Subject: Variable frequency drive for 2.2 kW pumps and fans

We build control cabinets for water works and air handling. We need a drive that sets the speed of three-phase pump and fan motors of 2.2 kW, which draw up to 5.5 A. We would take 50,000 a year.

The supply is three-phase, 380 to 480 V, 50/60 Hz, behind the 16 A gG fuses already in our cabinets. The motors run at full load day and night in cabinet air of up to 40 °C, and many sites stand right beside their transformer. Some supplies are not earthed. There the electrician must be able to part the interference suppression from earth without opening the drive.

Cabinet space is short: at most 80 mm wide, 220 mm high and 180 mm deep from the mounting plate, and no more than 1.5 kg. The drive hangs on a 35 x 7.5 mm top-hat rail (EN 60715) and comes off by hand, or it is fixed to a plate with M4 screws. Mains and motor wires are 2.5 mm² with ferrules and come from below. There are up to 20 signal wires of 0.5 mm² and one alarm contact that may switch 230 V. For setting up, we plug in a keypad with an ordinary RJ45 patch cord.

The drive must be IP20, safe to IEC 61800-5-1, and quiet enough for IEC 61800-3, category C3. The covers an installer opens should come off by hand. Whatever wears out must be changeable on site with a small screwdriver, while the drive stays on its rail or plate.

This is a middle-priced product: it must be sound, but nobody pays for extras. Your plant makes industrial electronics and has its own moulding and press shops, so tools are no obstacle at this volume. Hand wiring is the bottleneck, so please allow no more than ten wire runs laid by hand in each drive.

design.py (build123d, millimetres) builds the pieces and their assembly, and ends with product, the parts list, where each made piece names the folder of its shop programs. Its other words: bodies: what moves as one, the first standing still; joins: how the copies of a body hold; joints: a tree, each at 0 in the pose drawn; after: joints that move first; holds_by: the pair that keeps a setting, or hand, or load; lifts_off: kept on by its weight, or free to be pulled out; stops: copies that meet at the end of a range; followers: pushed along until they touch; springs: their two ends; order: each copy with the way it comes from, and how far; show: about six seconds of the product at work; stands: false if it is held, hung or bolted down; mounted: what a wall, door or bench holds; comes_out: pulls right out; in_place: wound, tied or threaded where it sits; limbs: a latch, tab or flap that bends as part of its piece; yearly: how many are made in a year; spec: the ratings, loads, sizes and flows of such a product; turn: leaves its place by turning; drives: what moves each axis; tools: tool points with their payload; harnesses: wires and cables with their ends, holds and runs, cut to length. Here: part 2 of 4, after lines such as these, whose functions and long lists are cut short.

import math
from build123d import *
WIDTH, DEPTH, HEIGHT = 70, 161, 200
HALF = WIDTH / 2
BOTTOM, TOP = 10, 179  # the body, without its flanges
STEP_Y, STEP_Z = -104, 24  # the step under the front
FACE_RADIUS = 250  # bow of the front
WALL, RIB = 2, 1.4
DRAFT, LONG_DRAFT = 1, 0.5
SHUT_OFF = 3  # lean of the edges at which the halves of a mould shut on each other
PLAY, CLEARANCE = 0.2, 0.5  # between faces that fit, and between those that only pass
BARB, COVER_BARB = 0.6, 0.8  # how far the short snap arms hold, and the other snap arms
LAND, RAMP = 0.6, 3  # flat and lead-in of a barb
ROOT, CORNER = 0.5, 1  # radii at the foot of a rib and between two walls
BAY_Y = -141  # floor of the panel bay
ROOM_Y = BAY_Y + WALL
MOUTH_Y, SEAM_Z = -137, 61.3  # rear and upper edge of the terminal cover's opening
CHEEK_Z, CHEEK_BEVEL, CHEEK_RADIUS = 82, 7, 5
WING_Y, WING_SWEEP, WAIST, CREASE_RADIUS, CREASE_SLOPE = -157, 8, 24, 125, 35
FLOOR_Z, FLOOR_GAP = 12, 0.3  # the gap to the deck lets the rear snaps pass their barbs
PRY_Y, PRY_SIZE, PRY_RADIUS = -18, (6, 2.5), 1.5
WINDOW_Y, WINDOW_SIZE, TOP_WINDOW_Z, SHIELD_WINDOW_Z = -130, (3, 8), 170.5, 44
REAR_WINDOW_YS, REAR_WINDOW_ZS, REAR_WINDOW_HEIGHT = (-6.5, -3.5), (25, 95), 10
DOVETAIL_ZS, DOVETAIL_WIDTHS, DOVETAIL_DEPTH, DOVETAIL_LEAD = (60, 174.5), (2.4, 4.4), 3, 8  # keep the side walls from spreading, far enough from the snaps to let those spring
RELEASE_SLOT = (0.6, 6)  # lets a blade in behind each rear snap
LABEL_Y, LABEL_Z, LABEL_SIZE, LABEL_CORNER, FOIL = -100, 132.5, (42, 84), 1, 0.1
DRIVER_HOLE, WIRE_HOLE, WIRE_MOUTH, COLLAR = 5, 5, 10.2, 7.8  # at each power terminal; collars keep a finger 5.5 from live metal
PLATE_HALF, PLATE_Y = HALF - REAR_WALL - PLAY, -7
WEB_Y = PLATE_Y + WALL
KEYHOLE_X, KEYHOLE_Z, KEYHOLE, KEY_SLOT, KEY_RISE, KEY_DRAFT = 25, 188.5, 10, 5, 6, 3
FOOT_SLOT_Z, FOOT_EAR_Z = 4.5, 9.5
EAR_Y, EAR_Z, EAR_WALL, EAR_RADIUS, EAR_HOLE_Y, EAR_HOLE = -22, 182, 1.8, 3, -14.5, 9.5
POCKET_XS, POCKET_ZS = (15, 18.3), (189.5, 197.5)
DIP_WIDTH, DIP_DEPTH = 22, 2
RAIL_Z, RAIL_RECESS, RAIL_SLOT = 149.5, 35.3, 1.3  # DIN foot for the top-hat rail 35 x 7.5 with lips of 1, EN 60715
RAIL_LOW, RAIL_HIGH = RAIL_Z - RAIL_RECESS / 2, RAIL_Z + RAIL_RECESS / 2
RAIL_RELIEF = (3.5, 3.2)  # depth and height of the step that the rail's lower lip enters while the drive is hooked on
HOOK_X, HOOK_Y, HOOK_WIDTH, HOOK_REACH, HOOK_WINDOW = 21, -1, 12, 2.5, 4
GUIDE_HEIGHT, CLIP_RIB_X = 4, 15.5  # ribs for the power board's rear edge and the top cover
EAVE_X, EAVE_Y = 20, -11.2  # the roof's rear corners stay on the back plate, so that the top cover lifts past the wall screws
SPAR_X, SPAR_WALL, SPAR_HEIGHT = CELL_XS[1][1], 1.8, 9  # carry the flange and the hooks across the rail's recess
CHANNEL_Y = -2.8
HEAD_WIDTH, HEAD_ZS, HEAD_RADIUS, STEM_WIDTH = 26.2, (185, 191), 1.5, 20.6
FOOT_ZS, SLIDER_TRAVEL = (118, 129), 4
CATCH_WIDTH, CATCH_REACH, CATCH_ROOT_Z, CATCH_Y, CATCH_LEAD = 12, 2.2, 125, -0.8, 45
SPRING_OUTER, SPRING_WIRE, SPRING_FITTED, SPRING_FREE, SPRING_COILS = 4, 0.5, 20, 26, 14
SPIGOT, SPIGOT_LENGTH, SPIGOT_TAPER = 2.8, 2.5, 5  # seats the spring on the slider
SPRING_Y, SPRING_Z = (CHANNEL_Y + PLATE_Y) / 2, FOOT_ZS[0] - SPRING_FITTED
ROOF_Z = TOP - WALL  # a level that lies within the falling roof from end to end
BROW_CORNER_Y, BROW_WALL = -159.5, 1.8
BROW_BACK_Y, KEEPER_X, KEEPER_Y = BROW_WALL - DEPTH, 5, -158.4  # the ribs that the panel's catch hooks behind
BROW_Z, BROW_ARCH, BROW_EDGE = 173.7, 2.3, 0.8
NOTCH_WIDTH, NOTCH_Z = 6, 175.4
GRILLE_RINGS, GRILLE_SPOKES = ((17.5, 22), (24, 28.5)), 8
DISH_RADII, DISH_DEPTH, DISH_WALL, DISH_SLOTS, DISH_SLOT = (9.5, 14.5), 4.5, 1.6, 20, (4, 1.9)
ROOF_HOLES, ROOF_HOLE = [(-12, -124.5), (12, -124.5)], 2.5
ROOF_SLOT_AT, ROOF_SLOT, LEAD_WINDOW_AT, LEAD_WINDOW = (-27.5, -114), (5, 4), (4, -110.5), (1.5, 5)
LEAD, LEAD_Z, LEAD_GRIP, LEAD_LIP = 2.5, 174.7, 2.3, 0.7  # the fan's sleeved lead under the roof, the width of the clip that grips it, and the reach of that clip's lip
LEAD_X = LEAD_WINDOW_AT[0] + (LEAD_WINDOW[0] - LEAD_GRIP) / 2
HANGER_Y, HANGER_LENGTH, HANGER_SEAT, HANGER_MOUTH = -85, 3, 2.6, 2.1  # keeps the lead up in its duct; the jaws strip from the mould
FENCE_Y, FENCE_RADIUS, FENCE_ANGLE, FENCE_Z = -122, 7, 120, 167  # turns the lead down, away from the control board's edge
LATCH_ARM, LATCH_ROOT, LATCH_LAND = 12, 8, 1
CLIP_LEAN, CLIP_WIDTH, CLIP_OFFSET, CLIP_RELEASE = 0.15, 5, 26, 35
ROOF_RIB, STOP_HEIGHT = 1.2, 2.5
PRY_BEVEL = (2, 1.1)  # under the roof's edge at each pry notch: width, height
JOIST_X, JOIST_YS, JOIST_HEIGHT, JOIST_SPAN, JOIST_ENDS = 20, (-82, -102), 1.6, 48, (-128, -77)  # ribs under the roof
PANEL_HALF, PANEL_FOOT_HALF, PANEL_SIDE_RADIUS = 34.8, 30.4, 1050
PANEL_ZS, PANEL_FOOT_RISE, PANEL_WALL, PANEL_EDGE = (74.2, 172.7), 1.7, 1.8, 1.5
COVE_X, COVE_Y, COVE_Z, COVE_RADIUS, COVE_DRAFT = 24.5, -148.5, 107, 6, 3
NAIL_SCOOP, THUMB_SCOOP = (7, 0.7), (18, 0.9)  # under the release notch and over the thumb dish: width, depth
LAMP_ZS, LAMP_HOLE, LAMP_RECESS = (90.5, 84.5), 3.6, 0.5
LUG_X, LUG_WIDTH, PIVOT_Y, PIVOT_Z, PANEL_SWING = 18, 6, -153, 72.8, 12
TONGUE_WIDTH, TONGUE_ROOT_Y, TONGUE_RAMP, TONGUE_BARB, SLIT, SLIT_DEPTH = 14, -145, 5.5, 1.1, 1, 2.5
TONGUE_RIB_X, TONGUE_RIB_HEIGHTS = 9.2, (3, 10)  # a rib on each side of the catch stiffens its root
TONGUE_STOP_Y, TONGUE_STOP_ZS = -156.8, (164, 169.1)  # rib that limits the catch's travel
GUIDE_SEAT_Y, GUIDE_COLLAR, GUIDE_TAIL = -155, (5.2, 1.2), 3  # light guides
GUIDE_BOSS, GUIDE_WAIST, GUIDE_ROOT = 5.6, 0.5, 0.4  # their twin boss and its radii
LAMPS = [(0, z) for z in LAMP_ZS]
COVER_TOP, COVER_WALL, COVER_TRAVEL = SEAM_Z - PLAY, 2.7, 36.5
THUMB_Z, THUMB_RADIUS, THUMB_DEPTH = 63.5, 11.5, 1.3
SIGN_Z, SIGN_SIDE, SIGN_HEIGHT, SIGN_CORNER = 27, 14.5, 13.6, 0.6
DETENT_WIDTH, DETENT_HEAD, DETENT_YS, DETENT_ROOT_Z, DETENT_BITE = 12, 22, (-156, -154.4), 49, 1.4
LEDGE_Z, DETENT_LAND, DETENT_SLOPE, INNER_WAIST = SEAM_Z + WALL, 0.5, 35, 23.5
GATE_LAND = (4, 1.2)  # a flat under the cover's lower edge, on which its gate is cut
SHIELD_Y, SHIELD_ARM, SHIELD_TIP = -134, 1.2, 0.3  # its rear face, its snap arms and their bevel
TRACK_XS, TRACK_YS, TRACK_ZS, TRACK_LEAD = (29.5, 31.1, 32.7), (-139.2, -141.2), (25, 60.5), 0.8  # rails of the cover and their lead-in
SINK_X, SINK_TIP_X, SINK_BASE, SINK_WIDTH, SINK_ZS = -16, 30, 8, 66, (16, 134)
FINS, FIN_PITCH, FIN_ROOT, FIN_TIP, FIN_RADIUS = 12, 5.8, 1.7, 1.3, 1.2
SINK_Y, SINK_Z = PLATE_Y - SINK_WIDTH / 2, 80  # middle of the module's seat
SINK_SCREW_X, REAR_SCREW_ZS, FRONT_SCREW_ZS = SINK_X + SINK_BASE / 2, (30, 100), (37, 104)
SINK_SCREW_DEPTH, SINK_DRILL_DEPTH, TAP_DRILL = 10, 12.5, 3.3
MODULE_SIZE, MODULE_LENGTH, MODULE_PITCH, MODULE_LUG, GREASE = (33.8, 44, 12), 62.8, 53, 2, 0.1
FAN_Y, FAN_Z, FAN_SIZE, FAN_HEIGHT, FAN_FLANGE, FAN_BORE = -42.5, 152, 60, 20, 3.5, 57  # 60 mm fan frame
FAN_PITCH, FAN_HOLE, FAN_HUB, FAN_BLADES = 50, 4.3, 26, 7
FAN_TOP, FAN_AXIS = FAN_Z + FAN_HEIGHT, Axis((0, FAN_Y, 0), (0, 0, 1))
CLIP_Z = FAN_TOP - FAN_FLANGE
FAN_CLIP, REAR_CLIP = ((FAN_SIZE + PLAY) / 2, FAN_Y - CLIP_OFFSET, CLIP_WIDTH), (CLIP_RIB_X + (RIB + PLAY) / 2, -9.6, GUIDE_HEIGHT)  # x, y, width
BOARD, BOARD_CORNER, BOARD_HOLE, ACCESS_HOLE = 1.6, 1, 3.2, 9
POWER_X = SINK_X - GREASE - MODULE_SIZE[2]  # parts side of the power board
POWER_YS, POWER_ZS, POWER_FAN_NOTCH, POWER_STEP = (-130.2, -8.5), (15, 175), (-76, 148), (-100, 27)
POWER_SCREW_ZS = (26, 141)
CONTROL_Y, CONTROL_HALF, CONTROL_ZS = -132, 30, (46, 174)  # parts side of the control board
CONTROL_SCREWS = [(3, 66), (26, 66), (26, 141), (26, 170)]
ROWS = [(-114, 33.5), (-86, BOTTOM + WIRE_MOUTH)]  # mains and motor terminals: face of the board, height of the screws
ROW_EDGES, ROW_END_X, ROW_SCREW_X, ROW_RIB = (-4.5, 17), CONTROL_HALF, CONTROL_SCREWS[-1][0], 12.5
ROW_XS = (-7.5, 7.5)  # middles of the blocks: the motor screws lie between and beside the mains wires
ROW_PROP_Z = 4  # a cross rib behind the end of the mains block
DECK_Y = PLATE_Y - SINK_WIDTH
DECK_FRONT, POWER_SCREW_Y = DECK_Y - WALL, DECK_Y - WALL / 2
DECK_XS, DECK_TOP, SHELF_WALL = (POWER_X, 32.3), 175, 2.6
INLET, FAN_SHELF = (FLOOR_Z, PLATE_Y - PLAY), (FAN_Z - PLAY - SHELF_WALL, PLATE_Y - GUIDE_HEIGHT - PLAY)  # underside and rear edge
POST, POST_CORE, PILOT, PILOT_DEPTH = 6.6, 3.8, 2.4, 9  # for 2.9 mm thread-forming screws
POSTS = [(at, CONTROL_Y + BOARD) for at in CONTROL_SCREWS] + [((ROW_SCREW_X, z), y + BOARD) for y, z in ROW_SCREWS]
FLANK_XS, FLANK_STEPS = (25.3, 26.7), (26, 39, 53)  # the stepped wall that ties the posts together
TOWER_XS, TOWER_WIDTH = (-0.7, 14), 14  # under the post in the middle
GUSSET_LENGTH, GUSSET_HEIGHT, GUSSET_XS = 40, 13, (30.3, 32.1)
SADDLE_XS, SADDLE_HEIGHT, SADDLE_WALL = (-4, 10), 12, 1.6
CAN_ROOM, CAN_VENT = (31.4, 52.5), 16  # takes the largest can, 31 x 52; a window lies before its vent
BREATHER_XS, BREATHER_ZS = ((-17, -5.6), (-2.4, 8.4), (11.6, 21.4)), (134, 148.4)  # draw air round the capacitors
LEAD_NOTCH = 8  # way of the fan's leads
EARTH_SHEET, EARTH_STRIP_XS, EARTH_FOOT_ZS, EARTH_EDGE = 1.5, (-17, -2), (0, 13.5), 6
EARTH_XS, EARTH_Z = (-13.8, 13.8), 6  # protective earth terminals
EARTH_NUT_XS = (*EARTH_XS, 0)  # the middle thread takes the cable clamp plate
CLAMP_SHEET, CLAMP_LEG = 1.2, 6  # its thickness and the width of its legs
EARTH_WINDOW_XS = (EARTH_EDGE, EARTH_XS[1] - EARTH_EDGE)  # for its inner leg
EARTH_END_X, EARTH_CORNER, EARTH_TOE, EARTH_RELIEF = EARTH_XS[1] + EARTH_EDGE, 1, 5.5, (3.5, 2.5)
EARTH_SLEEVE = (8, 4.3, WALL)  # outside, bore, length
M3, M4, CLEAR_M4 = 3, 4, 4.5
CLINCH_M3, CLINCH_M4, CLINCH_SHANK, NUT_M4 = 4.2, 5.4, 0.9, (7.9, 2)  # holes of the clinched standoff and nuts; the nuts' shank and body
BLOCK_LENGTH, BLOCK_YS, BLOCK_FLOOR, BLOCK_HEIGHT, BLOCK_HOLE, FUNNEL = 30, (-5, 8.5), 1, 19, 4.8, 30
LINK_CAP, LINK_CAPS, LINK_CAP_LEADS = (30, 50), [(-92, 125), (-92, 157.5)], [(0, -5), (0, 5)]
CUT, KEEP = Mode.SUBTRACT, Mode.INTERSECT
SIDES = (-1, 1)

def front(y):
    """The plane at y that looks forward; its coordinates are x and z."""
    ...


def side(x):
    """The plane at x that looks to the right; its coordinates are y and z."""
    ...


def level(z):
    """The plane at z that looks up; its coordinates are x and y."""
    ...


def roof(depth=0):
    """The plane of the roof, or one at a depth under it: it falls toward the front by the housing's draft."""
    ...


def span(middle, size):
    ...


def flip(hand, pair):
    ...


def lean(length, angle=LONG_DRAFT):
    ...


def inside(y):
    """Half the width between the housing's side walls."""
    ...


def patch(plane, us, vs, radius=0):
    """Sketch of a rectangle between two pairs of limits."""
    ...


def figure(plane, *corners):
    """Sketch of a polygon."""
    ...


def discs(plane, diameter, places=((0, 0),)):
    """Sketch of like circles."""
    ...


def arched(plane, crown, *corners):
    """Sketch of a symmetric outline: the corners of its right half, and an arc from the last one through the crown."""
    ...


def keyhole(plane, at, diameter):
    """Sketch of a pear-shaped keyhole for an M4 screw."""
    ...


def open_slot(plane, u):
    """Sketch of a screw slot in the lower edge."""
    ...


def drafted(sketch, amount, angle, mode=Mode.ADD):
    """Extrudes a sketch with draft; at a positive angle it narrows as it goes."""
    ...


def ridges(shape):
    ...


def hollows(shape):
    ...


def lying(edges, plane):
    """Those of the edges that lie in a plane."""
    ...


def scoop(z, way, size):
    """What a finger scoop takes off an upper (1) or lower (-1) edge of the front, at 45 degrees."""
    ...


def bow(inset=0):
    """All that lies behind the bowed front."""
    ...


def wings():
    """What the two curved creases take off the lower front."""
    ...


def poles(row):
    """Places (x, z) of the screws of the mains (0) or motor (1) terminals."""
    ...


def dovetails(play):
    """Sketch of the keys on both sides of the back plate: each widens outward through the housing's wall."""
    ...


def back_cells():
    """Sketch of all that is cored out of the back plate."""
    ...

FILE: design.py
def make_back_plate():
    channel_depth, ear_x, seat_z = CHANNEL_Y - PLATE_Y, HALF - EAR_WALL, ROOF_Z - lean(-PLATE_Y)
    with BuildPart() as plate:
        drafted(patch(front(PLATE_Y), (-PLATE_HALF, PLATE_HALF), (0, HEIGHT), CORNER), PLATE_Y, DRAFT)
        # Ribs that catch the top cover, a spar along each side, and a rib behind the power board
        for hand in SIDES:
            drafted(patch(front(PLATE_Y), span(hand * CLIP_RIB_X, RIB), (CLIP_Z, seat_z)), GUIDE_HEIGHT, DRAFT)
            drafted(patch(front(PLATE_Y), span(hand * SPAR_X, SPAR_WALL), (SINK_ZS[0], seat_z)), SPAR_HEIGHT, DRAFT)
        drafted(patch(front(PLATE_Y), span(POWER_X + PLAY + RIB / 2, RIB), (SINK_ZS[0], POWER_FAN_NOTCH[1])), GUIDE_HEIGHT, DRAFT)
        fillet(hollows(plate).filter_by(Axis.Z), ROOT)
        # The roof's rear corners
        for hand in SIDES:
            drafted(patch(front(PLATE_Y), flip(hand, (EAVE_X, PLATE_HALF)), (seat_z - PLAY / 2, seat_z + WALL)), PLATE_Y - EAVE_Y, LONG_DRAFT)
        # Ears for mounting on the side
        for zs in ((EAR_Z, HEIGHT), (0, FOOT_EAR_Z)):
            with BuildSketch(side(ear_x)) as ear:
                Polygon((0, zs[0]), (0, zs[1]), (EAR_Y, zs[1]), (EAR_Y, zs[0]), align=None)
                fillet(ear.vertices().group_by(Axis.X)[0], EAR_RADIUS)
            extrude(amount=EAR_WALL)
            with BuildSketch(level(zs[0])):
                add(patch(Plane.XY, (ear_x - WALL, ear_x), (PLATE_Y - WALL, 0)))
                with Locations((ear_x - WALL, PLATE_Y - WALL)):
                    Circle(WALL, mode=CUT)
            extrude(amount=zs[1] - zs[0])
            extrude(figure(level(zs[0]), (ear_x, PLATE_Y - WALL), (ear_x, EAR_Y), (ear_x + lean(PLATE_Y - WALL - EAR_Y, DRAFT), EAR_Y)), zs[1] - zs[0], mode=CUT)
        extrude(keyhole(side(ear_x), (EAR_HOLE_Y, KEYHOLE_Z), EAR_HOLE), EAR_WALL, mode=CUT)
        extrude(open_slot(side(ear_x), EAR_HOLE_Y), EAR_WALL, mode=CUT)
        # Keyholes, pockets and the finger dip of the upper flange; open slots in the lower one
        for hand in SIDES:
            drafted(keyhole(front(PLATE_Y), (hand * KEYHOLE_X, KEYHOLE_Z), KEYHOLE), PLATE_Y, -KEY_DRAFT, mode=CUT)
            drafted(patch(front(PLATE_Y), flip(hand, POCKET_XS), POCKET_ZS, ROOT), WEB_Y, DRAFT, mode=CUT)
            drafted(open_slot(front(PLATE_Y), hand * KEYHOLE_X), PLATE_Y, DRAFT, mode=CUT)
        extrude(arched(front(0), HEIGHT - DIP_DEPTH, (DIP_WIDTH / 2, HEIGHT)), -PLATE_Y, mode=CUT)
        # Channel of the slider
        for width, zs in ((HEAD_WIDTH, (TOP, HEIGHT + 1)), (STEM_WIDTH, (FOOT_ZS[0], HEAD_ZS[0])),
                          (HEAD_WIDTH, (FOOT_ZS[0] - SLIDER_TRAVEL, FOOT_ZS[1])), (SPRING_OUTER, (SPRING_Z, FOOT_ZS[0]))):
            drafted(patch(front(CHANNEL_Y), span(0, width + 2 * PLAY), zs), channel_depth, -LONG_DRAFT, mode=CUT)
        drafted(patch(front(0), span(0, CATCH_WIDTH + 1), (CATCH_ROOT_Z - SLIDER_TRAVEL - CLEARANCE, RAIL_Z)), -CHANNEL_Y, DRAFT, mode=CUT)
        # Rail recess with its step and two fixed hooks, each over its moulding window
        drafted(patch(front(WEB_Y), (-WIDTH, WIDTH), (RAIL_LOW, RAIL_HIGH)), WEB_Y, -LONG_DRAFT, mode=CUT)
        drafted(patch(front(-RAIL_RELIEF[0]), (-WIDTH, WIDTH), (RAIL_LOW - RAIL_RELIEF[1], RAIL_Z)), -RAIL_RELIEF[0], -DRAFT, mode=CUT)
        lip_y, tip_z = WEB_Y + RAIL_SLOT, RAIL_HIGH - HOOK_REACH
        for hand in SIDES:
            extrude(figure(side(hand * HOOK_X), (lip_y, RAIL_HIGH + 1), (lip_y, tip_z + LAND + PLAY), (lip_y + LAND, tip_z), (HOOK_Y, tip_z + PLAY),
                           (HOOK_Y + PLAY, RAIL_HIGH + 1)), HOOK_WIDTH / 2, both=True)
            extrude(patch(front(WEB_Y), span(hand * HOOK_X, HOOK_WIDTH + 1), (RAIL_HIGH - HOOK_WINDOW, RAIL_HIGH)), WALL, mode=CUT)
        # Cored out from behind
        with BuildPart(mode=CUT) as cores:
            drafted(back_cells(), -WEB_Y, DRAFT)
            fillet(cores.edges().group_by(Axis.Y)[0], ROOT)
        extrude(discs(front(WEB_Y), CLEAR_M4, [(SINK_SCREW_X, z) for z in REAR_SCREW_ZS]), WALL, mode=CUT)
        # Dovetails and barbs for the housing, with a release slot behind each barb
        drafted(dovetails(0), DOVETAIL_DEPTH, DOVETAIL_LEAD)
        catch_y, root_x = REAR_WINDOW_YS[1] - PLAY, PLATE_HALF - PLAY
        barb = [(root_x, catch_y), (inside(0) + COVER_BARB, catch_y), (inside(0) + COVER_BARB, catch_y - LAND), (root_x, PLATE_Y)]
        for hand in SIDES:
            for z in REAR_WINDOW_ZS:
                extrude(figure(level(z), *[(hand * x, y) for x, y in barb]), REAR_WINDOW_HEIGHT / 2 - PLAY, both=True)
                slot = [(PLATE_HALF - RELEASE_SLOT[0], 0), (PLATE_HALF, -DOVETAIL_DEPTH), (PLATE_HALF, 0)]
                extrude(figure(level(z), *[(hand * x, y) for x, y in slot]), RELEASE_SLOT[1] / 2, both=True, mode=CUT)
    return plate.part


def make_rail_slider():
    face_y, back_y = PLATE_Y + PLAY, CHANNEL_Y - PLAY
    lip_y, tip_z, step_z = WEB_Y + RAIL_SLOT, RAIL_LOW + CATCH_REACH, RAIL_HIGH + SLIDER_TRAVEL + ROOT
    with BuildPart() as slider:
        drafted(patch(front(face_y), span(0, STEM_WIDTH), (CATCH_ROOT_Z, sum(HEAD_ZS) / 2)), face_y - back_y, LONG_DRAFT)
        for zs in (HEAD_ZS, FOOT_ZS):
            drafted(patch(front(face_y), span(0, HEAD_WIDTH), zs), face_y - back_y, LONG_DRAFT)
        fillet(slider.edges().group_by(Axis.Z)[-1], HEAD_RADIUS)
        fillet(hollows(slider).filter_by_position(Axis.Z, TOP, HEIGHT), ROOT)
        # The stem passes in front of the rail, and is cored from behind above it
        drafted(patch(front(WEB_Y), span(0, WIDTH), (RAIL_LOW, step_z)), WEB_Y, -DRAFT, mode=CUT)
        for hand in SIDES:
            drafted(patch(front(WEB_Y), flip(hand, (ROOF_RIB / 2, STEM_WIDTH / 2 - RIB)), (step_z + RIB, HEAD_ZS[1] - RIB), CORNER), WEB_Y, -DRAFT, mode=CUT)
        fillet(hollows(slider).filter_by_position(Axis.Z, RAIL_HIGH, HEIGHT), ROOT)
        # The catch has a lead-in and is cored from the front
        extrude(figure(side(0), (back_y, CATCH_ROOT_Z), (lip_y, RAIL_LOW - CORNER), (lip_y, tip_z), (lip_y + LAND, tip_z),
                       (CATCH_Y, tip_z - lean(CATCH_Y - lip_y - LAND, CATCH_LEAD)), (CATCH_Y, CATCH_ROOT_Z)), CATCH_WIDTH / 2, both=True)
        extrude(patch(front(WEB_Y), span(0, CATCH_WIDTH + LAND), (RAIL_LOW, tip_z + CORNER)), WALL, mode=CUT)
        with BuildPart(mode=CUT) as pocket:
            drafted(patch(front(face_y), span(0, CATCH_WIDTH - 2 * WALL), (CATCH_ROOT_Z + CORNER, RAIL_LOW - WALL), CORNER), face_y - back_y, DRAFT)
            fillet(pocket.edges().group_by(Axis.Y)[-1], ROOT)
        # Spigot for the spring
        drafted(discs(level(FOOT_ZS[0] + PLAY), SPIGOT, [(0, SPRING_Y)]), -SPIGOT_LENGTH - PLAY, SPIGOT_TAPER)
    return slider.part


def tube(outer, bore, length):
    with BuildPart() as part:
        with BuildSketch():
            Circle(outer / 2)
            Circle(bore / 2, mode=CUT)
        extrude(amount=length)
    return part.part


def make_slider_spring():
    return tube(SPRING_OUTER, SPRING_OUTER - 2 * SPRING_WIRE, SPRING_FITTED)  # the room of its coils


def brow_wall(foot):
    """The bowed wall across the front of the roof; both its faces lean back."""
    back_y = BROW_CORNER_Y + BROW_WALL
    with BuildPart() as brow:
        with BuildSketch(level(foot)):
            with BuildLine():
                ThreePointArc((-HALF, BROW_CORNER_Y), (0, -DEPTH), (HALF, BROW_CORNER_Y))
                Line((HALF, BROW_CORNER_Y), (HALF, back_y))
                ThreePointArc((HALF, back_y), (0, BROW_BACK_Y), (-HALF, back_y))
                Line((-HALF, back_y), (-HALF, BROW_CORNER_Y))
            make_face()
        extrude(amount=TOP - foot)
        draft(brow.faces().filter_by(Axis.X), level(foot), LONG_DRAFT)
        for face, angle in ((0, LONG_DRAFT), (1, -LONG_DRAFT)):
            draft(brow.faces().filter_by(GeomType.PLANE, reverse=True).sort_by(Axis.Y)[face], level(foot), angle)
        fillet(brow.edges().group_by(Axis.Z)[-1].sort_by(SortBy.LENGTH)[-2:], BROW_EDGE)
    return brow.part


def brow_arch():
    """All that lies under the brow's arch and in its release notch."""
    with BuildPart() as form:
        extrude(arched(front(BAY_Y), BROW_Z, (HALF, CHEEK_Z), (HALF, BROW_Z - BROW_ARCH)), DEPTH)
        extrude(patch(front(BAY_Y), span(0, NOTCH_WIDTH), (CHEEK_Z, NOTCH_Z), ROOT), DEPTH)
    return form.part


def dish(wall):
    """The cone in the middle of the grille, grown by a wall."""
    floor, rim = DISH_RADII
    slope = math.atan2(DISH_DEPTH, rim - floor)
    with BuildPart() as cone:
        revolve(figure(front(FAN_Y), (0, 0), (0, -DISH_DEPTH - wall), (floor + wall * math.tan(slope / 2), -DISH_DEPTH - wall), (rim + wall / math.sin(slope), 0)), FAN_AXIS)
    return roof() * cone.part

def make_top_cover():
    rear_y, ceiling = PLATE_Y - PLAY, roof(WALL)
    ear_half, ear_y, front_half = HALF - EAR_WALL - CLEARANCE, EAR_Y - 1, inside(ROOM_Y) - PLAY / 2
    rear = [(EAVE_X - PLAY, rear_y), (EAVE_X - PLAY, EAVE_Y - PLAY), (ear_half, EAVE_Y - PLAY), (ear_half, ear_y), (inside(ear_y - RAMP) - PLAY / 2, ear_y - RAMP)]
    brow_foot, bore = BROW_Z - BROW_ARCH - PLAY, GRILLE_RINGS[1][1] + PLAY
    with BuildPart() as cover:
        # Brow and roof; its rear corners pass the wall screws and the side ear
        add(brow_wall(brow_foot))
        extrude(arched(ceiling, BROW_BACK_Y - ROOT, *rear, (front_half, ROOM_Y), (front_half, BROW_CORNER_Y + BROW_WALL - CORNER)), WALL)
        fillet(hollows(cover).filter_by_position(Axis.X, -PLAY, PLAY), ROOT)
        # Ribs behind the brow hold the panel's catch and bear on its pads
        for hand in SIDES:
            for x, y in ((KEEPER_X, KEEPER_Y), (LUG_X, PIVOT_Y)):
                drafted(patch(level(ROOF_Z), span(hand * x, ROOF_RIB), (BROW_BACK_Y - ROOT, y)), brow_foot - ROOF_Z, LONG_DRAFT)
        add(brow_arch(), mode=CUT)
        # A collar seats the fan and leads its air to the grille; joists stiffen the roof, and a duct takes the fan's lead through them
        with BuildSketch(ceiling, mode=Mode.PRIVATE) as joists:
            add([patch(Plane.XY, span(hand * JOIST_X, ROOF_RIB), JOIST_ENDS) for hand in SIDES])
            add([patch(Plane.XY, span(0, JOIST_SPAN), span(y, ROOF_RIB)) for y in JOIST_YS])
            add(patch(Plane.XY, span(LEAD_X, LEAD + PLAY + 2 * ROOF_RIB), JOIST_YS))
            add(patch(Plane.XY, span(LEAD_X, LEAD + PLAY), JOIST_ENDS), mode=CUT)
        drafted(joists.sketch, -JOIST_HEIGHT, DRAFT)
        ease = lean(ROOF_Z - FAN_TOP, DRAFT)
        revolve(figure(front(FAN_Y), (bore, ROOF_Z), (bore + ease, FAN_TOP), (bore + ROOF_RIB - ease, FAN_TOP), (bore + ROOF_RIB, ROOF_Z)), FAN_AXIS)
        roots = lying(hollows(cover), ceiling).filter_by_position(Axis.Y, ROOM_Y, 0)
        fillet([edge for edge in roots if edge.distance_to((0, FAN_Y, ROOF_Z)) > bore + PLAY], ROOT)
        # Rib that places the cover behind the bay's floor
        drafted(patch(ceiling, span(0, JOIST_SPAN), span(ROOM_Y + (PLAY + ROOF_RIB) / 2, ROOF_RIB)), -STOP_HEIGHT, DRAFT)
        fillet(lying(hollows(cover), ceiling).filter_by(Axis.X).sort_by(Axis.Y)[-1], ROOT)
        # Holes and slot of the roof
        extrude(discs(level(TOP), ROOF_HOLE, ROOF_HOLES), -2 * WALL, mode=CUT)
        drafted(patch(ceiling, *map(span, ROOF_SLOT_AT, ROOF_SLOT), ROOT), WALL, -DRAFT, mode=CUT)
        # Bevels for a blade in the pry notches
        for hand in SIDES:
            (width, height), z = PRY_BEVEL, ROOF_Z - lean(-PRY_Y) - PLAY
            extrude(figure(front(PRY_Y), (hand * (ear_half - width), z), (hand * ear_half, z), (hand * ear_half, z + PLAY + height)), PRY_SIZE[0] / 2, both=True, mode=CUT)
        # Grille: two rings of slots round a slotted dish
        with BuildSketch(level(TOP)):
            with Locations((0, FAN_Y)):
                for inner, outer in GRILLE_RINGS[::-1]:
                    Circle(outer)
                    Circle(inner, mode=CUT)
                with PolarLocations(FAN_SIZE / 3, GRILLE_SPOKES):
                    Rectangle(FAN_SIZE / 3, WALL, mode=CUT)
            fillet(vertices(), ROOT)
        extrude(amount=-2 * WALL, mode=CUT)
        add(dish(DISH_WALL))
        add(dish(0), mode=CUT)
        with BuildSketch(level(TOP), mode=Mode.PRIVATE) as slots:
            with Locations((0, FAN_Y)):
                with PolarLocations(sum(DISH_RADII) / 2, DISH_SLOTS):
                    Rectangle(*DISH_SLOT)
        drafted(slots.sketch, FAN_TOP - TOP, DRAFT, mode=CUT)
        for hand in SIDES:
            # Latch arm for the housing's window
            outer, barb_x = inside(WINDOW_Y) - PLAY / 2, inside(WINDOW_Y) + BARB
            low, high = span(TOP_WINDOW_Z, WINDOW_SIZE[1] - 2 * PLAY)
            tip_y, root_y = WINDOW_Y - WINDOW_SIZE[0] / 2, WINDOW_Y + LATCH_ARM
            drafted(patch(level(ROOF_Z), flip(hand, (outer - RIB, outer)), (tip_y, root_y + LATCH_ROOT)), low - ROOF_Z, LONG_DRAFT)
            with BuildSketch(side(hand * outer)) as gap:
                Polygon((tip_y - WALL, high), (root_y, high), *[tuple(ceiling.from_local_coords((0, y)))[1:] for y in (root_y, tip_y - WALL)], align=None)
                fillet(gap.vertices().sort_by(Axis.X)[-2:], ROOT)
            extrude(amount=-hand * WALL, mode=CUT)
            barb = [(outer - ROOT, high), (barb_x, high), (barb_x, high - LATCH_LAND), (outer - ROOT, low + LATCH_LAND)]
            extrude(figure(front(WINDOW_Y), *[(hand * x, z) for x, z in barb]), WINDOW_SIZE[0] / 2 - PLAY, both=True)
            # One clip hooks under the fan's flange, below its moulding window; that under the back plate's rib lets go to a blade in the pry notch
            z = CLIP_Z - PLAY
            for (x, y, width), nose, taper in ((REAR_CLIP, z - lean(COVER_BARB, CLIP_RELEASE), 0), (FAN_CLIP, z, SHUT_OFF)):
                clip = [(CLIP_LEAN, ROOF_Z), (0, z), (-COVER_BARB, nose), (-COVER_BARB, nose - LAND), (LAND, nose - RAMP), (RIB, nose - RAMP), (RIB + CLIP_LEAN, ROOF_Z)]
                with BuildPart():
                    extrude(figure(front(y), *[(hand * (x + out), height) for out, height in clip]), width / 2, both=True)
                    if taper:
                        drafted(patch(level(ROOF_Z), span(0, WIDTH), span(y, width)), -FAN_HEIGHT, taper, mode=KEEP)
            fan_x, fan_y, _ = FAN_CLIP
            window = [(-WALL, z), (0, z), (CLIP_LEAN, ROOF_Z), (CLIP_LEAN, TOP), (-WALL, TOP)]
            extrude(figure(front(fan_y), *[(hand * (fan_x + out), height) for out, height in window]), CLIP_WIDTH / 2, both=True, mode=CUT)
        # Hollow pins that place the fan
        pins = [(x, y) for x in span(0, FAN_PITCH) for y in span(FAN_Y, FAN_PITCH)]
        drafted(discs(level(ROOF_Z), FAN_HOLE - PLAY, pins), CLIP_Z - ROOF_Z, LONG_DRAFT)
        fillet([edge for edge in lying(hollows(cover), ceiling) if min(edge.distance_to((*at, ROOF_Z)) for at in pins) < FAN_HOLE / 2], ROOT)
        fillet([edge for edge in lying(hollows(cover), ceiling) if abs(edge.center().Y - REAR_CLIP[1]) < PLAY], ROOT)
        for x, y in pins:
            drafted(discs(level(ROOF_Z - lean(-y) - ROOT), WALL, [(x, y)]), CLIP_Z - ROOF_Z, -LONG_DRAFT, mode=CUT)
        # The fan's lead clicks in between a rib and a hook, below its moulding window
        (lip_x, hook_x), ys = map(span, LEAD_WINDOW_AT, LEAD_WINDOW)
        seat_z, rib_x, tip_x = LEAD_Z - LEAD / 2, hook_x - LEAD_GRIP, hook_x - LEAD_LIP
        for xs in ((hook_x, hook_x + ROOF_RIB), (rib_x - ROOF_RIB, rib_x)):
            drafted(patch(level(ROOF_Z), xs, ys), seat_z - ROOF_RIB - ROOF_Z, LONG_DRAFT)
        extrude(figure(front(LEAD_WINDOW_AT[1]), (tip_x, seat_z), (tip_x, seat_z - LAND), (hook_x + ROOT, seat_z - ROOF_RIB), (hook_x + ROOT, seat_z)),
                LEAD_WINDOW[1] / 2 - PLAY, both=True)
        drafted(patch(level(seat_z), (lip_x, hook_x + PLAY / 2), ys), TOP - seat_z, -LONG_DRAFT, mode=CUT)
        # A hanger with a round seat and a flared mouth carries it just behind the crest of the upper link capacitor, so that it passes clear over the can
        jaw_z, across = seat_z - LAND, front(HANGER_Y)
        with BuildPart():
            drafted(patch(level(ROOF_Z), span(LEAD_X, LEAD_GRIP + 2 * ROOF_RIB), span(HANGER_Y, HANGER_LENGTH)), jaw_z - ROOF_Z, LONG_DRAFT)
            extrude(discs(across, HANGER_SEAT, [(LEAD_X, LEAD_Z)]), HANGER_LENGTH, both=True, mode=CUT)
            jaw = [(LEAD / 2 + PLAY, jaw_z), (HANGER_MOUTH / 2, seat_z + PLAY), (HANGER_MOUTH / 2, LEAD_Z)]
            extrude(figure(across, *[(LEAD_X + hand * x, z) for hand in SIDES for x, z in jaw[::hand]]), HANGER_LENGTH, both=True, mode=CUT)
        # A curved fence turns its loop down behind the control board as the cover shuts
        with BuildPart() as fence:
            with BuildSketch(level(ROOF_Z), mode=Mode.PRIVATE) as plan:
                with BuildLine() as bend:
                    CenterArc((LEAD_X, FENCE_Y + FENCE_RADIUS), FENCE_RADIUS + ROOF_RIB / 2, 270 - FENCE_ANGLE / 2, FENCE_ANGLE)
                SlotArc(bend.wire(), ROOF_RIB)
            drafted(plan.sketch, FENCE_Z - ROOF_Z, LONG_DRAFT)
            fillet(lying(fence.edges(), level(FENCE_Z)), 2 * PLAY)
        fillet([edge for edge in lying(hollows(cover), ceiling) if edge.distance_to(fence.part) < PLAY], ROOT)
    return cover.part


def panel_outline(y, inset):
    """Sketch of the panel cover: arched above and below, its sides drawing in toward the foot."""
    low, high = PANEL_ZS[0] + inset, PANEL_ZS[1] - inset
    foot, head = (PANEL_FOOT_HALF - inset, low + PANEL_FOOT_RISE), (PANEL_HALF - inset, high - BROW_ARCH)
    with BuildSketch(front(y)) as sketch:
        with BuildLine():
            ThreePointArc((-foot[0], foot[1]), (0, low), foot)
            RadiusArc(foot, head, -PANEL_SIDE_RADIUS)
            ThreePointArc(head, (0, high), (-head[0], head[1]))
            RadiusArc((-head[0], head[1]), (-foot[0], foot[1]), -PANEL_SIDE_RADIUS)
        make_face()
    return sketch.sketch


def cove(hand, inset):
    """What a finger cove takes out of the panel cover."""
    with BuildPart() as form:
        drafted(patch(front(COVE_Y + inset), flip(hand, (COVE_X - inset, WIDTH)), (COVE_Z - inset, HEIGHT)), HALF, -COVE_DRAFT)
        fillet(form.edges().filter_by_position(Axis.Y, COVE_Y - HALF + COVE_RADIUS, 0), COVE_RADIUS + inset)
    return form.part


def panel_body(inset):
    """The panel cover as a solid; with an inset, the room inside it."""
    rear_y = BAY_Y - PLAY / 2
    with BuildPart() as body:
        loft([panel_outline(rear_y, inset), panel_outline(-DEPTH - 1, inset + lean(DEPTH + 1 + rear_y, DRAFT))], ruled=True)
        add(bow(inset), mode=KEEP)
        for hand in SIDES:
            add(cove(hand, inset), mode=CUT)
        fillet(ridges(body).filter_by_position(Axis.Y, -DEPTH - 1, BAY_Y - 1), ROOT if inset else PANEL_EDGE)
    return body.part


def make_panel_cover():
    top, tip_y = PANEL_ZS[1], KEEPER_Y + PLAY / 2
    with BuildPart() as cover:
        add(panel_body(0))
        add(panel_body(PANEL_WALL), mode=CUT)
        add(scoop(top - PANEL_EDGE / 2, 1, NAIL_SCOOP), mode=CUT)
        # Indicator holes; the light guides stand in their boss from behind
        with BuildSketch(front(GUIDE_SEAT_Y), mode=Mode.PRIVATE) as boss:
            add(discs(Plane.XY, GUIDE_BOSS + 2 * GUIDE_WAIST, LAMPS))
            offset(amount=-GUIDE_WAIST)
        drafted(boss.sketch, DEPTH + GUIDE_SEAT_Y - PANEL_WALL / 2, -LONG_DRAFT)
        fillet(hollows(cover).filter_by_position(Axis.X, -GUIDE_BOSS, GUIDE_BOSS), GUIDE_ROOT)
        extrude(discs(front(GUIDE_SEAT_Y), LAMP_HOLE, LAMPS), DEPTH, mode=CUT)
        # Sprung catch in the top wall with a seat for the blade, its stop and the ribs beside it
        with BuildSketch(level(top)) as slit:
            add(patch(Plane.XY, span(0, TONGUE_WIDTH + 2 * SLIT), (tip_y - SLIT - PLAY / 2, TONGUE_ROOT_Y)))
            add(patch(Plane.XY, span(0, TONGUE_WIDTH), (tip_y, 0)), mode=CUT)
            fore, _, ends = slit.vertices().group_by(Axis.Y)
            fillet([*fore, *ends], 2 * PLAY)
        extrude(amount=-SLIT_DEPTH, mode=CUT)
        barb_z = BROW_Z + TONGUE_BARB
        extrude(figure(side(0), (tip_y, top - 1), (tip_y, barb_z), (tip_y + LAND, barb_z), (tip_y + TONGUE_RAMP, top - 1)), TONGUE_WIDTH / 2, both=True)
        extrude(patch(level(barb_z), span(0, NOTCH_WIDTH), (tip_y, tip_y + RAMP)), -ROOT, mode=CUT)
        drafted(patch(front(TONGUE_STOP_Y), span(0, SLIT), TONGUE_STOP_ZS), DEPTH + TONGUE_STOP_Y - PANEL_WALL / 2, -LONG_DRAFT)
        rib_z, rib_ys = top - PANEL_WALL + ROOT, (BAY_Y - CLEARANCE, PANEL_WALL - DEPTH)
        for hand in SIDES:
            loft([patch(front(y), span(hand * TONGUE_RIB_X, RIB - 2 * lean(y - rib_ys[1])), (rib_z - height, rib_z - lean(rib_ys[0] - y, DRAFT)))
                  for y, height in zip(rib_ys, TONGUE_RIB_HEIGHTS)], ruled=True)
        # Lugs that stand in the sill, and pads under the brow's ribs that keep them there
        for hand in SIDES:
            pad_z = BROW_Z - BROW_ARCH * ((LUG_X + WALL / 2) / HALF) ** 2 - PLAY
            drafted(patch(level(pad_z), span(hand * LUG_X, WALL), (PIVOT_Y - RIB, PIVOT_Y)), -RIB, -DRAFT)
            with BuildSketch(side(hand * LUG_X)):
                SlotCenterPoint((PIVOT_Y, PANEL_ZS[0] - PLAY), (PIVOT_Y, PIVOT_Z), PANEL_WALL)
            extrude(amount=LUG_WIDTH / 2, both=True)
    return cover.part


def make_light_guide():
    # Its collar is welded to the boss by ultrasound; the ridge that melts is left off
    collar, thickness = GUIDE_COLLAR
    seat, nose, tail = (LAMP_HOLE - PLAY) / 2, DEPTH + GUIDE_SEAT_Y - LAMP_RECESS, BAY_Y - GUIDE_SEAT_Y - 2 * CLEARANCE
    with BuildPart() as guide:
        revolve(figure(Plane.XZ, (0, -tail), (GUIDE_TAIL / 2 - lean(tail), -tail), (GUIDE_TAIL / 2, -thickness), (collar / 2, -thickness), (collar / 2, 0),
                       (seat, 0), (seat - lean(nose), nose), (0, nose)), Axis.Z)
    return guide.part


def cover_room(z):
    """Sketch of the room inside the terminal cover: it follows wings, creases and bow, and leaves the ribs that run behind the shield's rails."""
    ease, waist = lean(z - STEP_Z), INNER_WAIST + CREASE_RADIUS - math.sqrt(CREASE_RADIUS**2 - (z - STEP_Z) ** 2)
    rib_x, rib_y, wall_x = TRACK_XS[1] + PLAY / 2 + ease, TRACK_YS[0] + PLAY / 4 + ease, HALF - WALL + ease
    wing = [(x, WING_Y + WALL - ease - lean(HALF - x, WING_SWEEP)) for x in (wall_x, waist)]
    crown_y, bow_x = COVER_WALL - DEPTH - ease, waist - RIB
    with BuildSketch(level(z)) as room:
        add(arched(Plane.XY, crown_y, (rib_x, SHIELD_Y), (rib_x, rib_y), (wall_x, rib_y), *wing, (bow_x, crown_y + bow_x**2 / (2 * FACE_RADIUS))))
        left, *_, right = room.vertices().group_by(Axis.X)
        fillet([*left, *right], ROOT)
    return room.sketch


def make_terminal_cover():
    rear_y = MOUTH_Y - PLAY
    ball = (THUMB_RADIUS**2 + THUMB_DEPTH**2) / (2 * THUMB_DEPTH)
    face_y, back_y = DETENT_YS
    nose_y, nose_z = face_y - PLAY - DETENT_BITE, LEDGE_Z + lean(PLAY + DETENT_BITE, DETENT_SLOPE)
    with BuildPart() as cover:
        drafted(patch(front(rear_y), (-HALF, HALF), (STEP_Z, COVER_TOP)), DEPTH + rear_y + 1, LONG_DRAFT)
        add(bow(), mode=KEEP)
        add(wings(), mode=CUT)
        corners = cover.edges().filter_by_position(Axis.Y, *span(WING_Y, PLAY)).sort_by(Axis.X)
        fillet([corners[0], corners[-1]], CORNER)
        loft([cover_room(z) for z in (STEP_Z, (STEP_Z + SEAM_Z) / 2, SEAM_Z)], mode=CUT)
        extrude(patch(level(STEP_Z), span(0, GATE_LAND[0]), span(WALL - DEPTH, GATE_LAND[1])), CLEARANCE)
        # Thumb dish
        with Locations((0, THUMB_DEPTH - DEPTH - ball, THUMB_Z)):
            Sphere(ball, mode=CUT)
        # Detent tongue; a nose on each side of it clicks over the band's ledge
        extrude(figure(side(0), (WALL - DEPTH, DETENT_ROOT_Z - RIB - PLAY), (back_y, DETENT_ROOT_Z - RIB - PLAY / 2), (back_y, nose_z + RAMP), (face_y, nose_z + RAMP),
                       (face_y - PLAY, DETENT_ROOT_Z), (WALL - DEPTH, DETENT_ROOT_Z)), DETENT_WIDTH / 2, both=True)
        fillet(lying(hollows(cover), level(DETENT_ROOT_Z)), ROOT)
        for hand in SIDES:
            extrude(figure(side(hand * DETENT_WIDTH / 2), (back_y, LEDGE_Z), (back_y, nose_z + RAMP), (face_y, nose_z + RAMP), (nose_y, nose_z + DETENT_LAND), (nose_y, nose_z),
                           (face_y, LEDGE_Z)), hand * (DETENT_HEAD - DETENT_WIDTH) / 2)
    return cover.part


def make_front_shield():
    half, face_y = inside(MOUTH_Y) - PLAY / 2, SHIELD_Y - WALL
    (row_y, _), (inner_x, neck_x, head_x), foot_z = ROWS[0], TRACK_XS, TRACK_ZS[0]
    with BuildPart() as shield:
        # Plate over the mains terminals, open round the signal terminals
        extrude(patch(front(SHIELD_Y), (-half, half), (STEP_Z, COVER_TOP)), WALL)
        extrude(patch(front(SHIELD_Y), (-inner_x, inner_x), (CONTROL_ZS[0], COVER_TOP)), WALL, mode=CUT)
        drafted(discs(front(face_y), COLLAR, poles(0)), WALL, DRAFT)
        drafted(discs(front(face_y - WALL), DRIVER_HOLE, poles(0)), -2 * WALL, LONG_DRAFT, mode=CUT)
        # Barrier between mains and signals
        drafted(patch(front(SHIELD_Y), span(0, 2 * ROW_SCREW_X - POST - 1), span(CONTROL_ZS[0] - WALL, RIB + PLAY)), SHIELD_Y - row_y + CLEARANCE, LONG_DRAFT)
        fillet(lying(hollows(shield), front(SHIELD_Y)), ROOT)
        for hand in SIDES:
            # Rail of the terminal cover, pointed at its foot
            drafted(patch(front(face_y), flip(hand, (inner_x, neck_x)), TRACK_ZS), face_y - TRACK_YS[1], LONG_DRAFT)
            drafted(patch(front(TRACK_YS[0]), flip(hand, (inner_x + PLAY, head_x)), TRACK_ZS), TRACK_YS[0] - TRACK_YS[1], DRAFT)
            for x, ys in ((neck_x, (face_y, TRACK_YS[0])), (head_x, TRACK_YS)):
                lead = [(x - TRACK_LEAD, foot_z), (x + TRACK_LEAD, foot_z), (x + TRACK_LEAD, foot_z + 2 * RAMP)]
                extrude(figure(front(sum(ys) / 2), *[(hand * u, z) for u, z in lead]), (ys[0] - ys[1]) / 2, both=True, mode=CUT)
            lead = [(TRACK_YS[0], foot_z), (TRACK_YS[0] - TRACK_LEAD, foot_z), (TRACK_YS[0], foot_z + RAMP)]
            extrude(figure(side(hand * HALF), *lead), HALF - neck_x + TRACK_LEAD, both=True, mode=CUT)
            # Snap arm for the housing's window
            catch_y, tip_y = span(WINDOW_Y, WINDOW_SIZE[0] - PLAY)
            barb_x = inside(WINDOW_Y) + BARB - PLAY
            drafted(patch(front(SHIELD_Y), flip(hand, (half - SHIELD_ARM, half)), span(SHIELD_WINDOW_Z, WINDOW_SIZE[1])), SHIELD_Y - tip_y, LONG_DRAFT)
            barb = [(half - SHIELD_TIP, catch_y), (barb_x, catch_y), (barb_x, catch_y + LAND), (half - SHIELD_TIP, tip_y)]
            extrude(figure(level(SHIELD_WINDOW_Z), *[(hand * x, y) for x, y in barb]), WINDOW_SIZE[1] / 2 - PLAY, both=True)
        fillet(lying(hollows(shield).filter_by(Axis.Z), front(SHIELD_Y)), ROOT)
        fillet([edge for edge in lying(hollows(shield), front(face_y)) if abs(edge.center().X) > inner_x + PLAY and edge.length > WALL], ROOT)
    return shield.part


def make_rating_label():
    with BuildPart() as label:
        with BuildSketch():
            RectangleRounded(*LABEL_SIZE, LABEL_CORNER)
        extrude(amount=FOIL)
    return label.part


def make_warning_label():
    with BuildPart() as label:
        with BuildSketch() as sign:
            Polygon((-SIGN_SIDE / 2, 0), (SIGN_SIDE / 2, 0), (0, SIGN_HEIGHT), align=None)
            fillet(sign.vertices(), SIGN_CORNER)
        extrude(amount=FOIL)
    return label.part


def sink_profile():
    """Sketch of the extrusion: the module's seat lies at x = 0."""
    height, half = SINK_TIP_X - SINK_X, SINK_WIDTH / 2
    with BuildSketch() as profile:
        Rectangle(SINK_BASE, SINK_WIDTH, align=(Align.MIN, Align.CENTER))
        with GridLocations(0, FIN_PITCH, 1, FINS):
            Polygon((SINK_BASE, -FIN_ROOT / 2), (height, -FIN_TIP / 2), (height, FIN_TIP / 2), (SINK_BASE, FIN_ROOT / 2), align=None)
        # The outer fins are flat outside, for the back plate and the chassis
        with Locations(*[(0, hand * (half - FIN_TIP / 2)) for hand in SIDES]):
            Rectangle(height, FIN_TIP, align=(Align.MIN, Align.CENTER))
        fillet(profile.vertices().group_by(Axis.X)[-1], ROOT)
        fillet([v for v in profile.vertices() if abs(v.X - SINK_BASE) < 0.01 and abs(v.Y) < half - 1], FIN_RADIUS)
    return profile.sketch


def make_heat_sink():
    """Extruded along z; the origin is the middle of the module's seat."""
    with BuildPart() as sink:
        for z in SINK_ZS:
            extrude(sink_profile(), z - SINK_Z)
        # M4 threads for the module, the chassis and the back plate
        for diameter, depth in ((M4, SINK_SCREW_DEPTH), (TAP_DRILL, SINK_DRILL_DEPTH)):
            extrude(discs(side(0), diameter, [(0, z) for z in span(0, MODULE_PITCH)]), depth, mode=CUT)
            for hand, zs in zip(SIDES, (FRONT_SCREW_ZS, REAR_SCREW_ZS)):
                extrude(discs(front(hand * SINK_WIDTH / 2), diameter, [(SINK_BASE / 2, z - SINK_Z) for z in zs]), hand * depth, mode=CUT)
    return sink.part


def shelf(z, rear_y):
    """A plate across the air duct, from the deck to the rear; it is rounded into the deck wherever that runs on."""
    section = patch(front(DECK_Y), span(0, 2 * DECK_XS[1]), (z, z + SHELF_WALL))
    with BuildPart() as plate:
        extrude(section, WALL)
        drafted(section, DECK_Y - rear_y, LONG_DRAFT)
        if z > SINK_ZS[0]:  # the back plate's spars pass its corners
            for hand in SIDES:
                notch = patch(front(PLATE_Y - SPAR_HEIGHT - CLEARANCE), flip(hand, (FAN_SIZE / 2, HALF)), span(z, SPAR_HEIGHT))
                drafted(notch, -SPAR_HEIGHT, -DRAFT, mode=CUT)
        for way, face in zip(SIDES, (z, z + SHELF_WALL)):
            if face > FLOOR_Z:
                corners = [(DECK_FRONT, -CORNER), (DECK_Y + CORNER, -CORNER), (DECK_Y + CORNER, -lean(CORNER)), (DECK_Y, 0), (DECK_Y, CORNER)]
                with BuildSketch(side(DECK_XS[0])) as root:
                    Polygon(*[(y, face + way * rise) for y, rise in corners[::way]], align=None)
                    fillet(root.vertices().sort_by_distance((DECK_Y, face, 0))[0], ROOT)
                extrude(amount=sum(GUSSET_XS) / 2 - DECK_XS[0])
    return plate.part


def gusset(z):
    """A cheek that braces a shelf against the deck."""
    (inner, outer), low, ease = GUSSET_XS, z + SHELF_WALL / 2, lean(GUSSET_LENGTH)
    with BuildPart() as cheek:
        loft([patch(front(DECK_Y), GUSSET_XS, (low, low + GUSSET_HEIGHT)),
              patch(front(DECK_Y + GUSSET_LENGTH), (inner + ease, outer - ease), (low, low + WALL))], ruled=True)
    return cheek.part


def earth_windows(y):
    """Sketch of the windows in which the earth clamps' inner legs run."""
    with BuildSketch(front(y)) as sketch:
        add([patch(Plane.XY, flip(hand, EARTH_WINDOW_XS), span(EARTH_Z, CLAMP_LEG + 3 * PLAY), ROOT) for hand in SIDES])
    return sketch.sketch


def post_face(x, z):
    """The left face of a post; those before the link capacitors stand back."""
    return POWER_X + CAN_ROOM[1] if z > LINK_CAPS[0][1] else x - POST / 2

def make_chassis():
    (middle, control_y), *ranked, (short, motor_y) = POSTS
    mains_y, mains_z, roof_y = ranked[-1][1], ROWS[0][1], control_y + PILOT_DEPTH
    (low, step_1, step_2), high = FLANK_STEPS, CONTROL_SCREWS[-1][1]
    with BuildPart() as chassis:
        # Deck that closes the air duct; the power board lies on its edge
        extrude(patch(front(DECK_Y), DECK_XS, (FLOOR_Z, DECK_TOP)), WALL)
        # Posts of the boards, tied together by a stepped wall; ribs behind the terminal boards
        drafted(discs(front(motor_y), POST, [short]), motor_y - DECK_FRONT, -LONG_DRAFT)
        for (x, z), top_y in ranked:
            drafted(patch(front(top_y), span(x, POST), span(z, POST), CORNER), top_y - DECK_FRONT, -LONG_DRAFT)
        with BuildPart():
            drafted(patch(front(control_y), FLANK_XS, (low, high)), control_y - DECK_FRONT, -LONG_DRAFT)
            for y, z in ((motor_y, step_1), (mains_y, step_2), (control_y, HEIGHT)):
                drafted(patch(front(y + WALL), span(0, WIDTH), (0, z)), WIDTH, -DRAFT, mode=CUT)
        for y, z in ROWS:
            drafted(patch(front(DECK_FRONT), (0, FLANK_XS[0]), span(z + ROW_RIB, WALL)), DECK_FRONT - y - BOARD, LONG_DRAFT)
        drafted(patch(front(DECK_FRONT), span(ROW_XS[0] + BLOCK_LENGTH / 2, WALL), (mains_z + ROW_PROP_Z, mains_z + ROW_RIB)), DECK_FRONT - mains_y, LONG_DRAFT)
        # Hollow tower behind the signal terminals
        drafted(patch(front(roof_y), TOWER_XS, span(middle[1], TOWER_WIDTH), WALL + ROOT), roof_y - DECK_FRONT, -LONG_DRAFT)
        drafted(discs(front(control_y), POST, [middle]), -PILOT_DEPTH, -LONG_DRAFT)
        # Saddles of the link capacitors
        radius = CAN_ROOM[0] / 2
        for x in SADDLE_XS:
            drafted(patch(front(DECK_FRONT), span(x, SADDLE_WALL), (LINK_CAPS[0][1] - radius - 1, LINK_CAPS[1][1] + radius + 1)), SADDLE_HEIGHT, LONG_DRAFT)
            extrude(discs(side(x), CAN_ROOM[0], LINK_CAPS), WALL, both=True, mode=CUT)
        fillet([edge for edge in hollows(chassis) if edge.bounding_box().max.Y > DECK_FRONT - PLAY], ROOT)
        # The posts are cored from the side and the tower from behind
        drafted(patch(front(roof_y + WALL), (TOWER_XS[0] + WALL, TOWER_XS[1] - WALL), span(middle[1], TOWER_WIDTH - 2 * WALL), ROOT), roof_y - DECK_Y, -LONG_DRAFT, mode=CUT)
        for (x, z), top_y in ranked:
            with BuildPart(mode=CUT) as pocket:
                drafted(patch(side(post_face(x, z) + RIB), (top_y + PILOT_DEPTH + WALL, DECK_FRONT - CORNER), span(z, POST_CORE), CORNER), 2 * POST, -DRAFT)
                fillet(pocket.edges().group_by(Axis.X)[0], ROOT)
        for at, top_y in POSTS:
            extrude(discs(front(top_y), PILOT, [at]), -PILOT_DEPTH, mode=CUT)
        # Room for the longest cans, windows before their vents, and lead-ins for the terminal boards
        extrude(discs(side(POWER_X + CAN_ROOM[1]), CAN_ROOM[0], LINK_CAPS), -POST, mode=CUT)
        extrude(discs(side(sum(FLANK_XS) / 2), CAN_VENT, LINK_CAPS), WALL, both=True, mode=CUT)
        for y, z in ROWS:
            extrude(figure(level(z + ROW_RIB), (0, y + BOARD), (RAMP, y + BOARD), (0, y + BOARD + RIB)), WALL, both=True, mode=CUT)
        # Screw holes, the way of the fan's leads and the breathers of the front room
        extrude(discs(front(DECK_Y), EARTH_SLEEVE[0] + PLAY, [(SINK_SCREW_X, FRONT_SCREW_ZS[0])]), WALL, mode=CUT)
        extrude(discs(front(DECK_Y), CLEAR_M4, [(SINK_SCREW_X, FRONT_SCREW_ZS[1])]), WALL, mode=CUT)
        extrude(patch(front(DECK_Y), span(LEAD_X, LEAD_NOTCH), span(DECK_TOP, 2 * LEAD_NOTCH), WALL), WALL, mode=CUT)
        for xs in BREATHER_XS:
            extrude(patch(front(DECK_Y), xs, BREATHER_ZS, CORNER), WALL, mode=CUT)
        # An apron backs the earth terminals against the screwdriver
        foot_z = EARTH_FOOT_ZS[0]
        with BuildPart():
            extrude(figure(side(0), (DECK_FRONT, FLOOR_Z), (DECK_FRONT, foot_z), (DECK_Y - lean(FLOOR_Z - foot_z, DRAFT), foot_z), (DECK_Y, FLOOR_Z)), HALF, both=True)
            extrude(patch(front(DECK_Y), span(0, 2 * EARTH_END_X), (foot_z, HEIGHT), EARTH_TOE), WALL, mode=KEEP)
        extrude(discs(front(DECK_Y), NUT_M4[0] + CLEARANCE, [(x, EARTH_Z) for x in EARTH_NUT_XS]), WALL, mode=CUT)
        extrude(earth_windows(DECK_Y), WALL, mode=CUT)
        # Inlet grille and fan shelf
        add([shelf(*INLET), shelf(*FAN_SHELF), gusset(INLET[0]), gusset(FAN_SHELF[0])])
        fin_height = SINK_TIP_X - SINK_X - SINK_BASE
        with BuildSketch(level(FLOOR_Z)):
            with Locations((SINK_TIP_X - (fin_height + WALL) / 2, SINK_Y)):
                with GridLocations((fin_height + WALL) / 2, FIN_PITCH, 2, FINS - 1):
                    RectangleRounded((fin_height - WALL) / 2, FIN_PITCH - FIN_ROOT, CORNER)
        extrude(amount=SHELF_WALL, mode=CUT)
        extrude(discs(level(FAN_SHELF[0]), FAN_BORE, [(0, FAN_Y)]), SHELF_WALL, mode=CUT)
        # Bosses of the power board
        bosses = [(POWER_SCREW_Y, z) for z in POWER_SCREW_ZS]
        extrude(discs(side(POWER_X), POST, bosses), PILOT_DEPTH + RIB)
        extrude(discs(side(POWER_X), PILOT, bosses), PILOT_DEPTH, mode=CUT)
    return chassis.part


def bent_angle(plane, corner, legs, sheet, radius=None):
    """Sketch of sheet bent square, as a rule at an inside radius of one thickness: the outer corner, and the signed lengths of both legs."""
    (u, v), (du, dv), radius = corner, legs, radius or sheet
    inner = (u + math.copysign(sheet, du), v + math.copysign(sheet, dv))
    with BuildSketch(plane) as sketch:
        Polygon(corner, (u + du, v), (u + du, inner[1]), inner, (inner[0], v + dv), (u, v + dv), align=None)
        fillet(sketch.vertices().sort_by_distance((*corner, 0))[0], radius + sheet)
        fillet(sketch.vertices().sort_by_distance((*inner, 0))[0], radius)
    return sketch.sketch
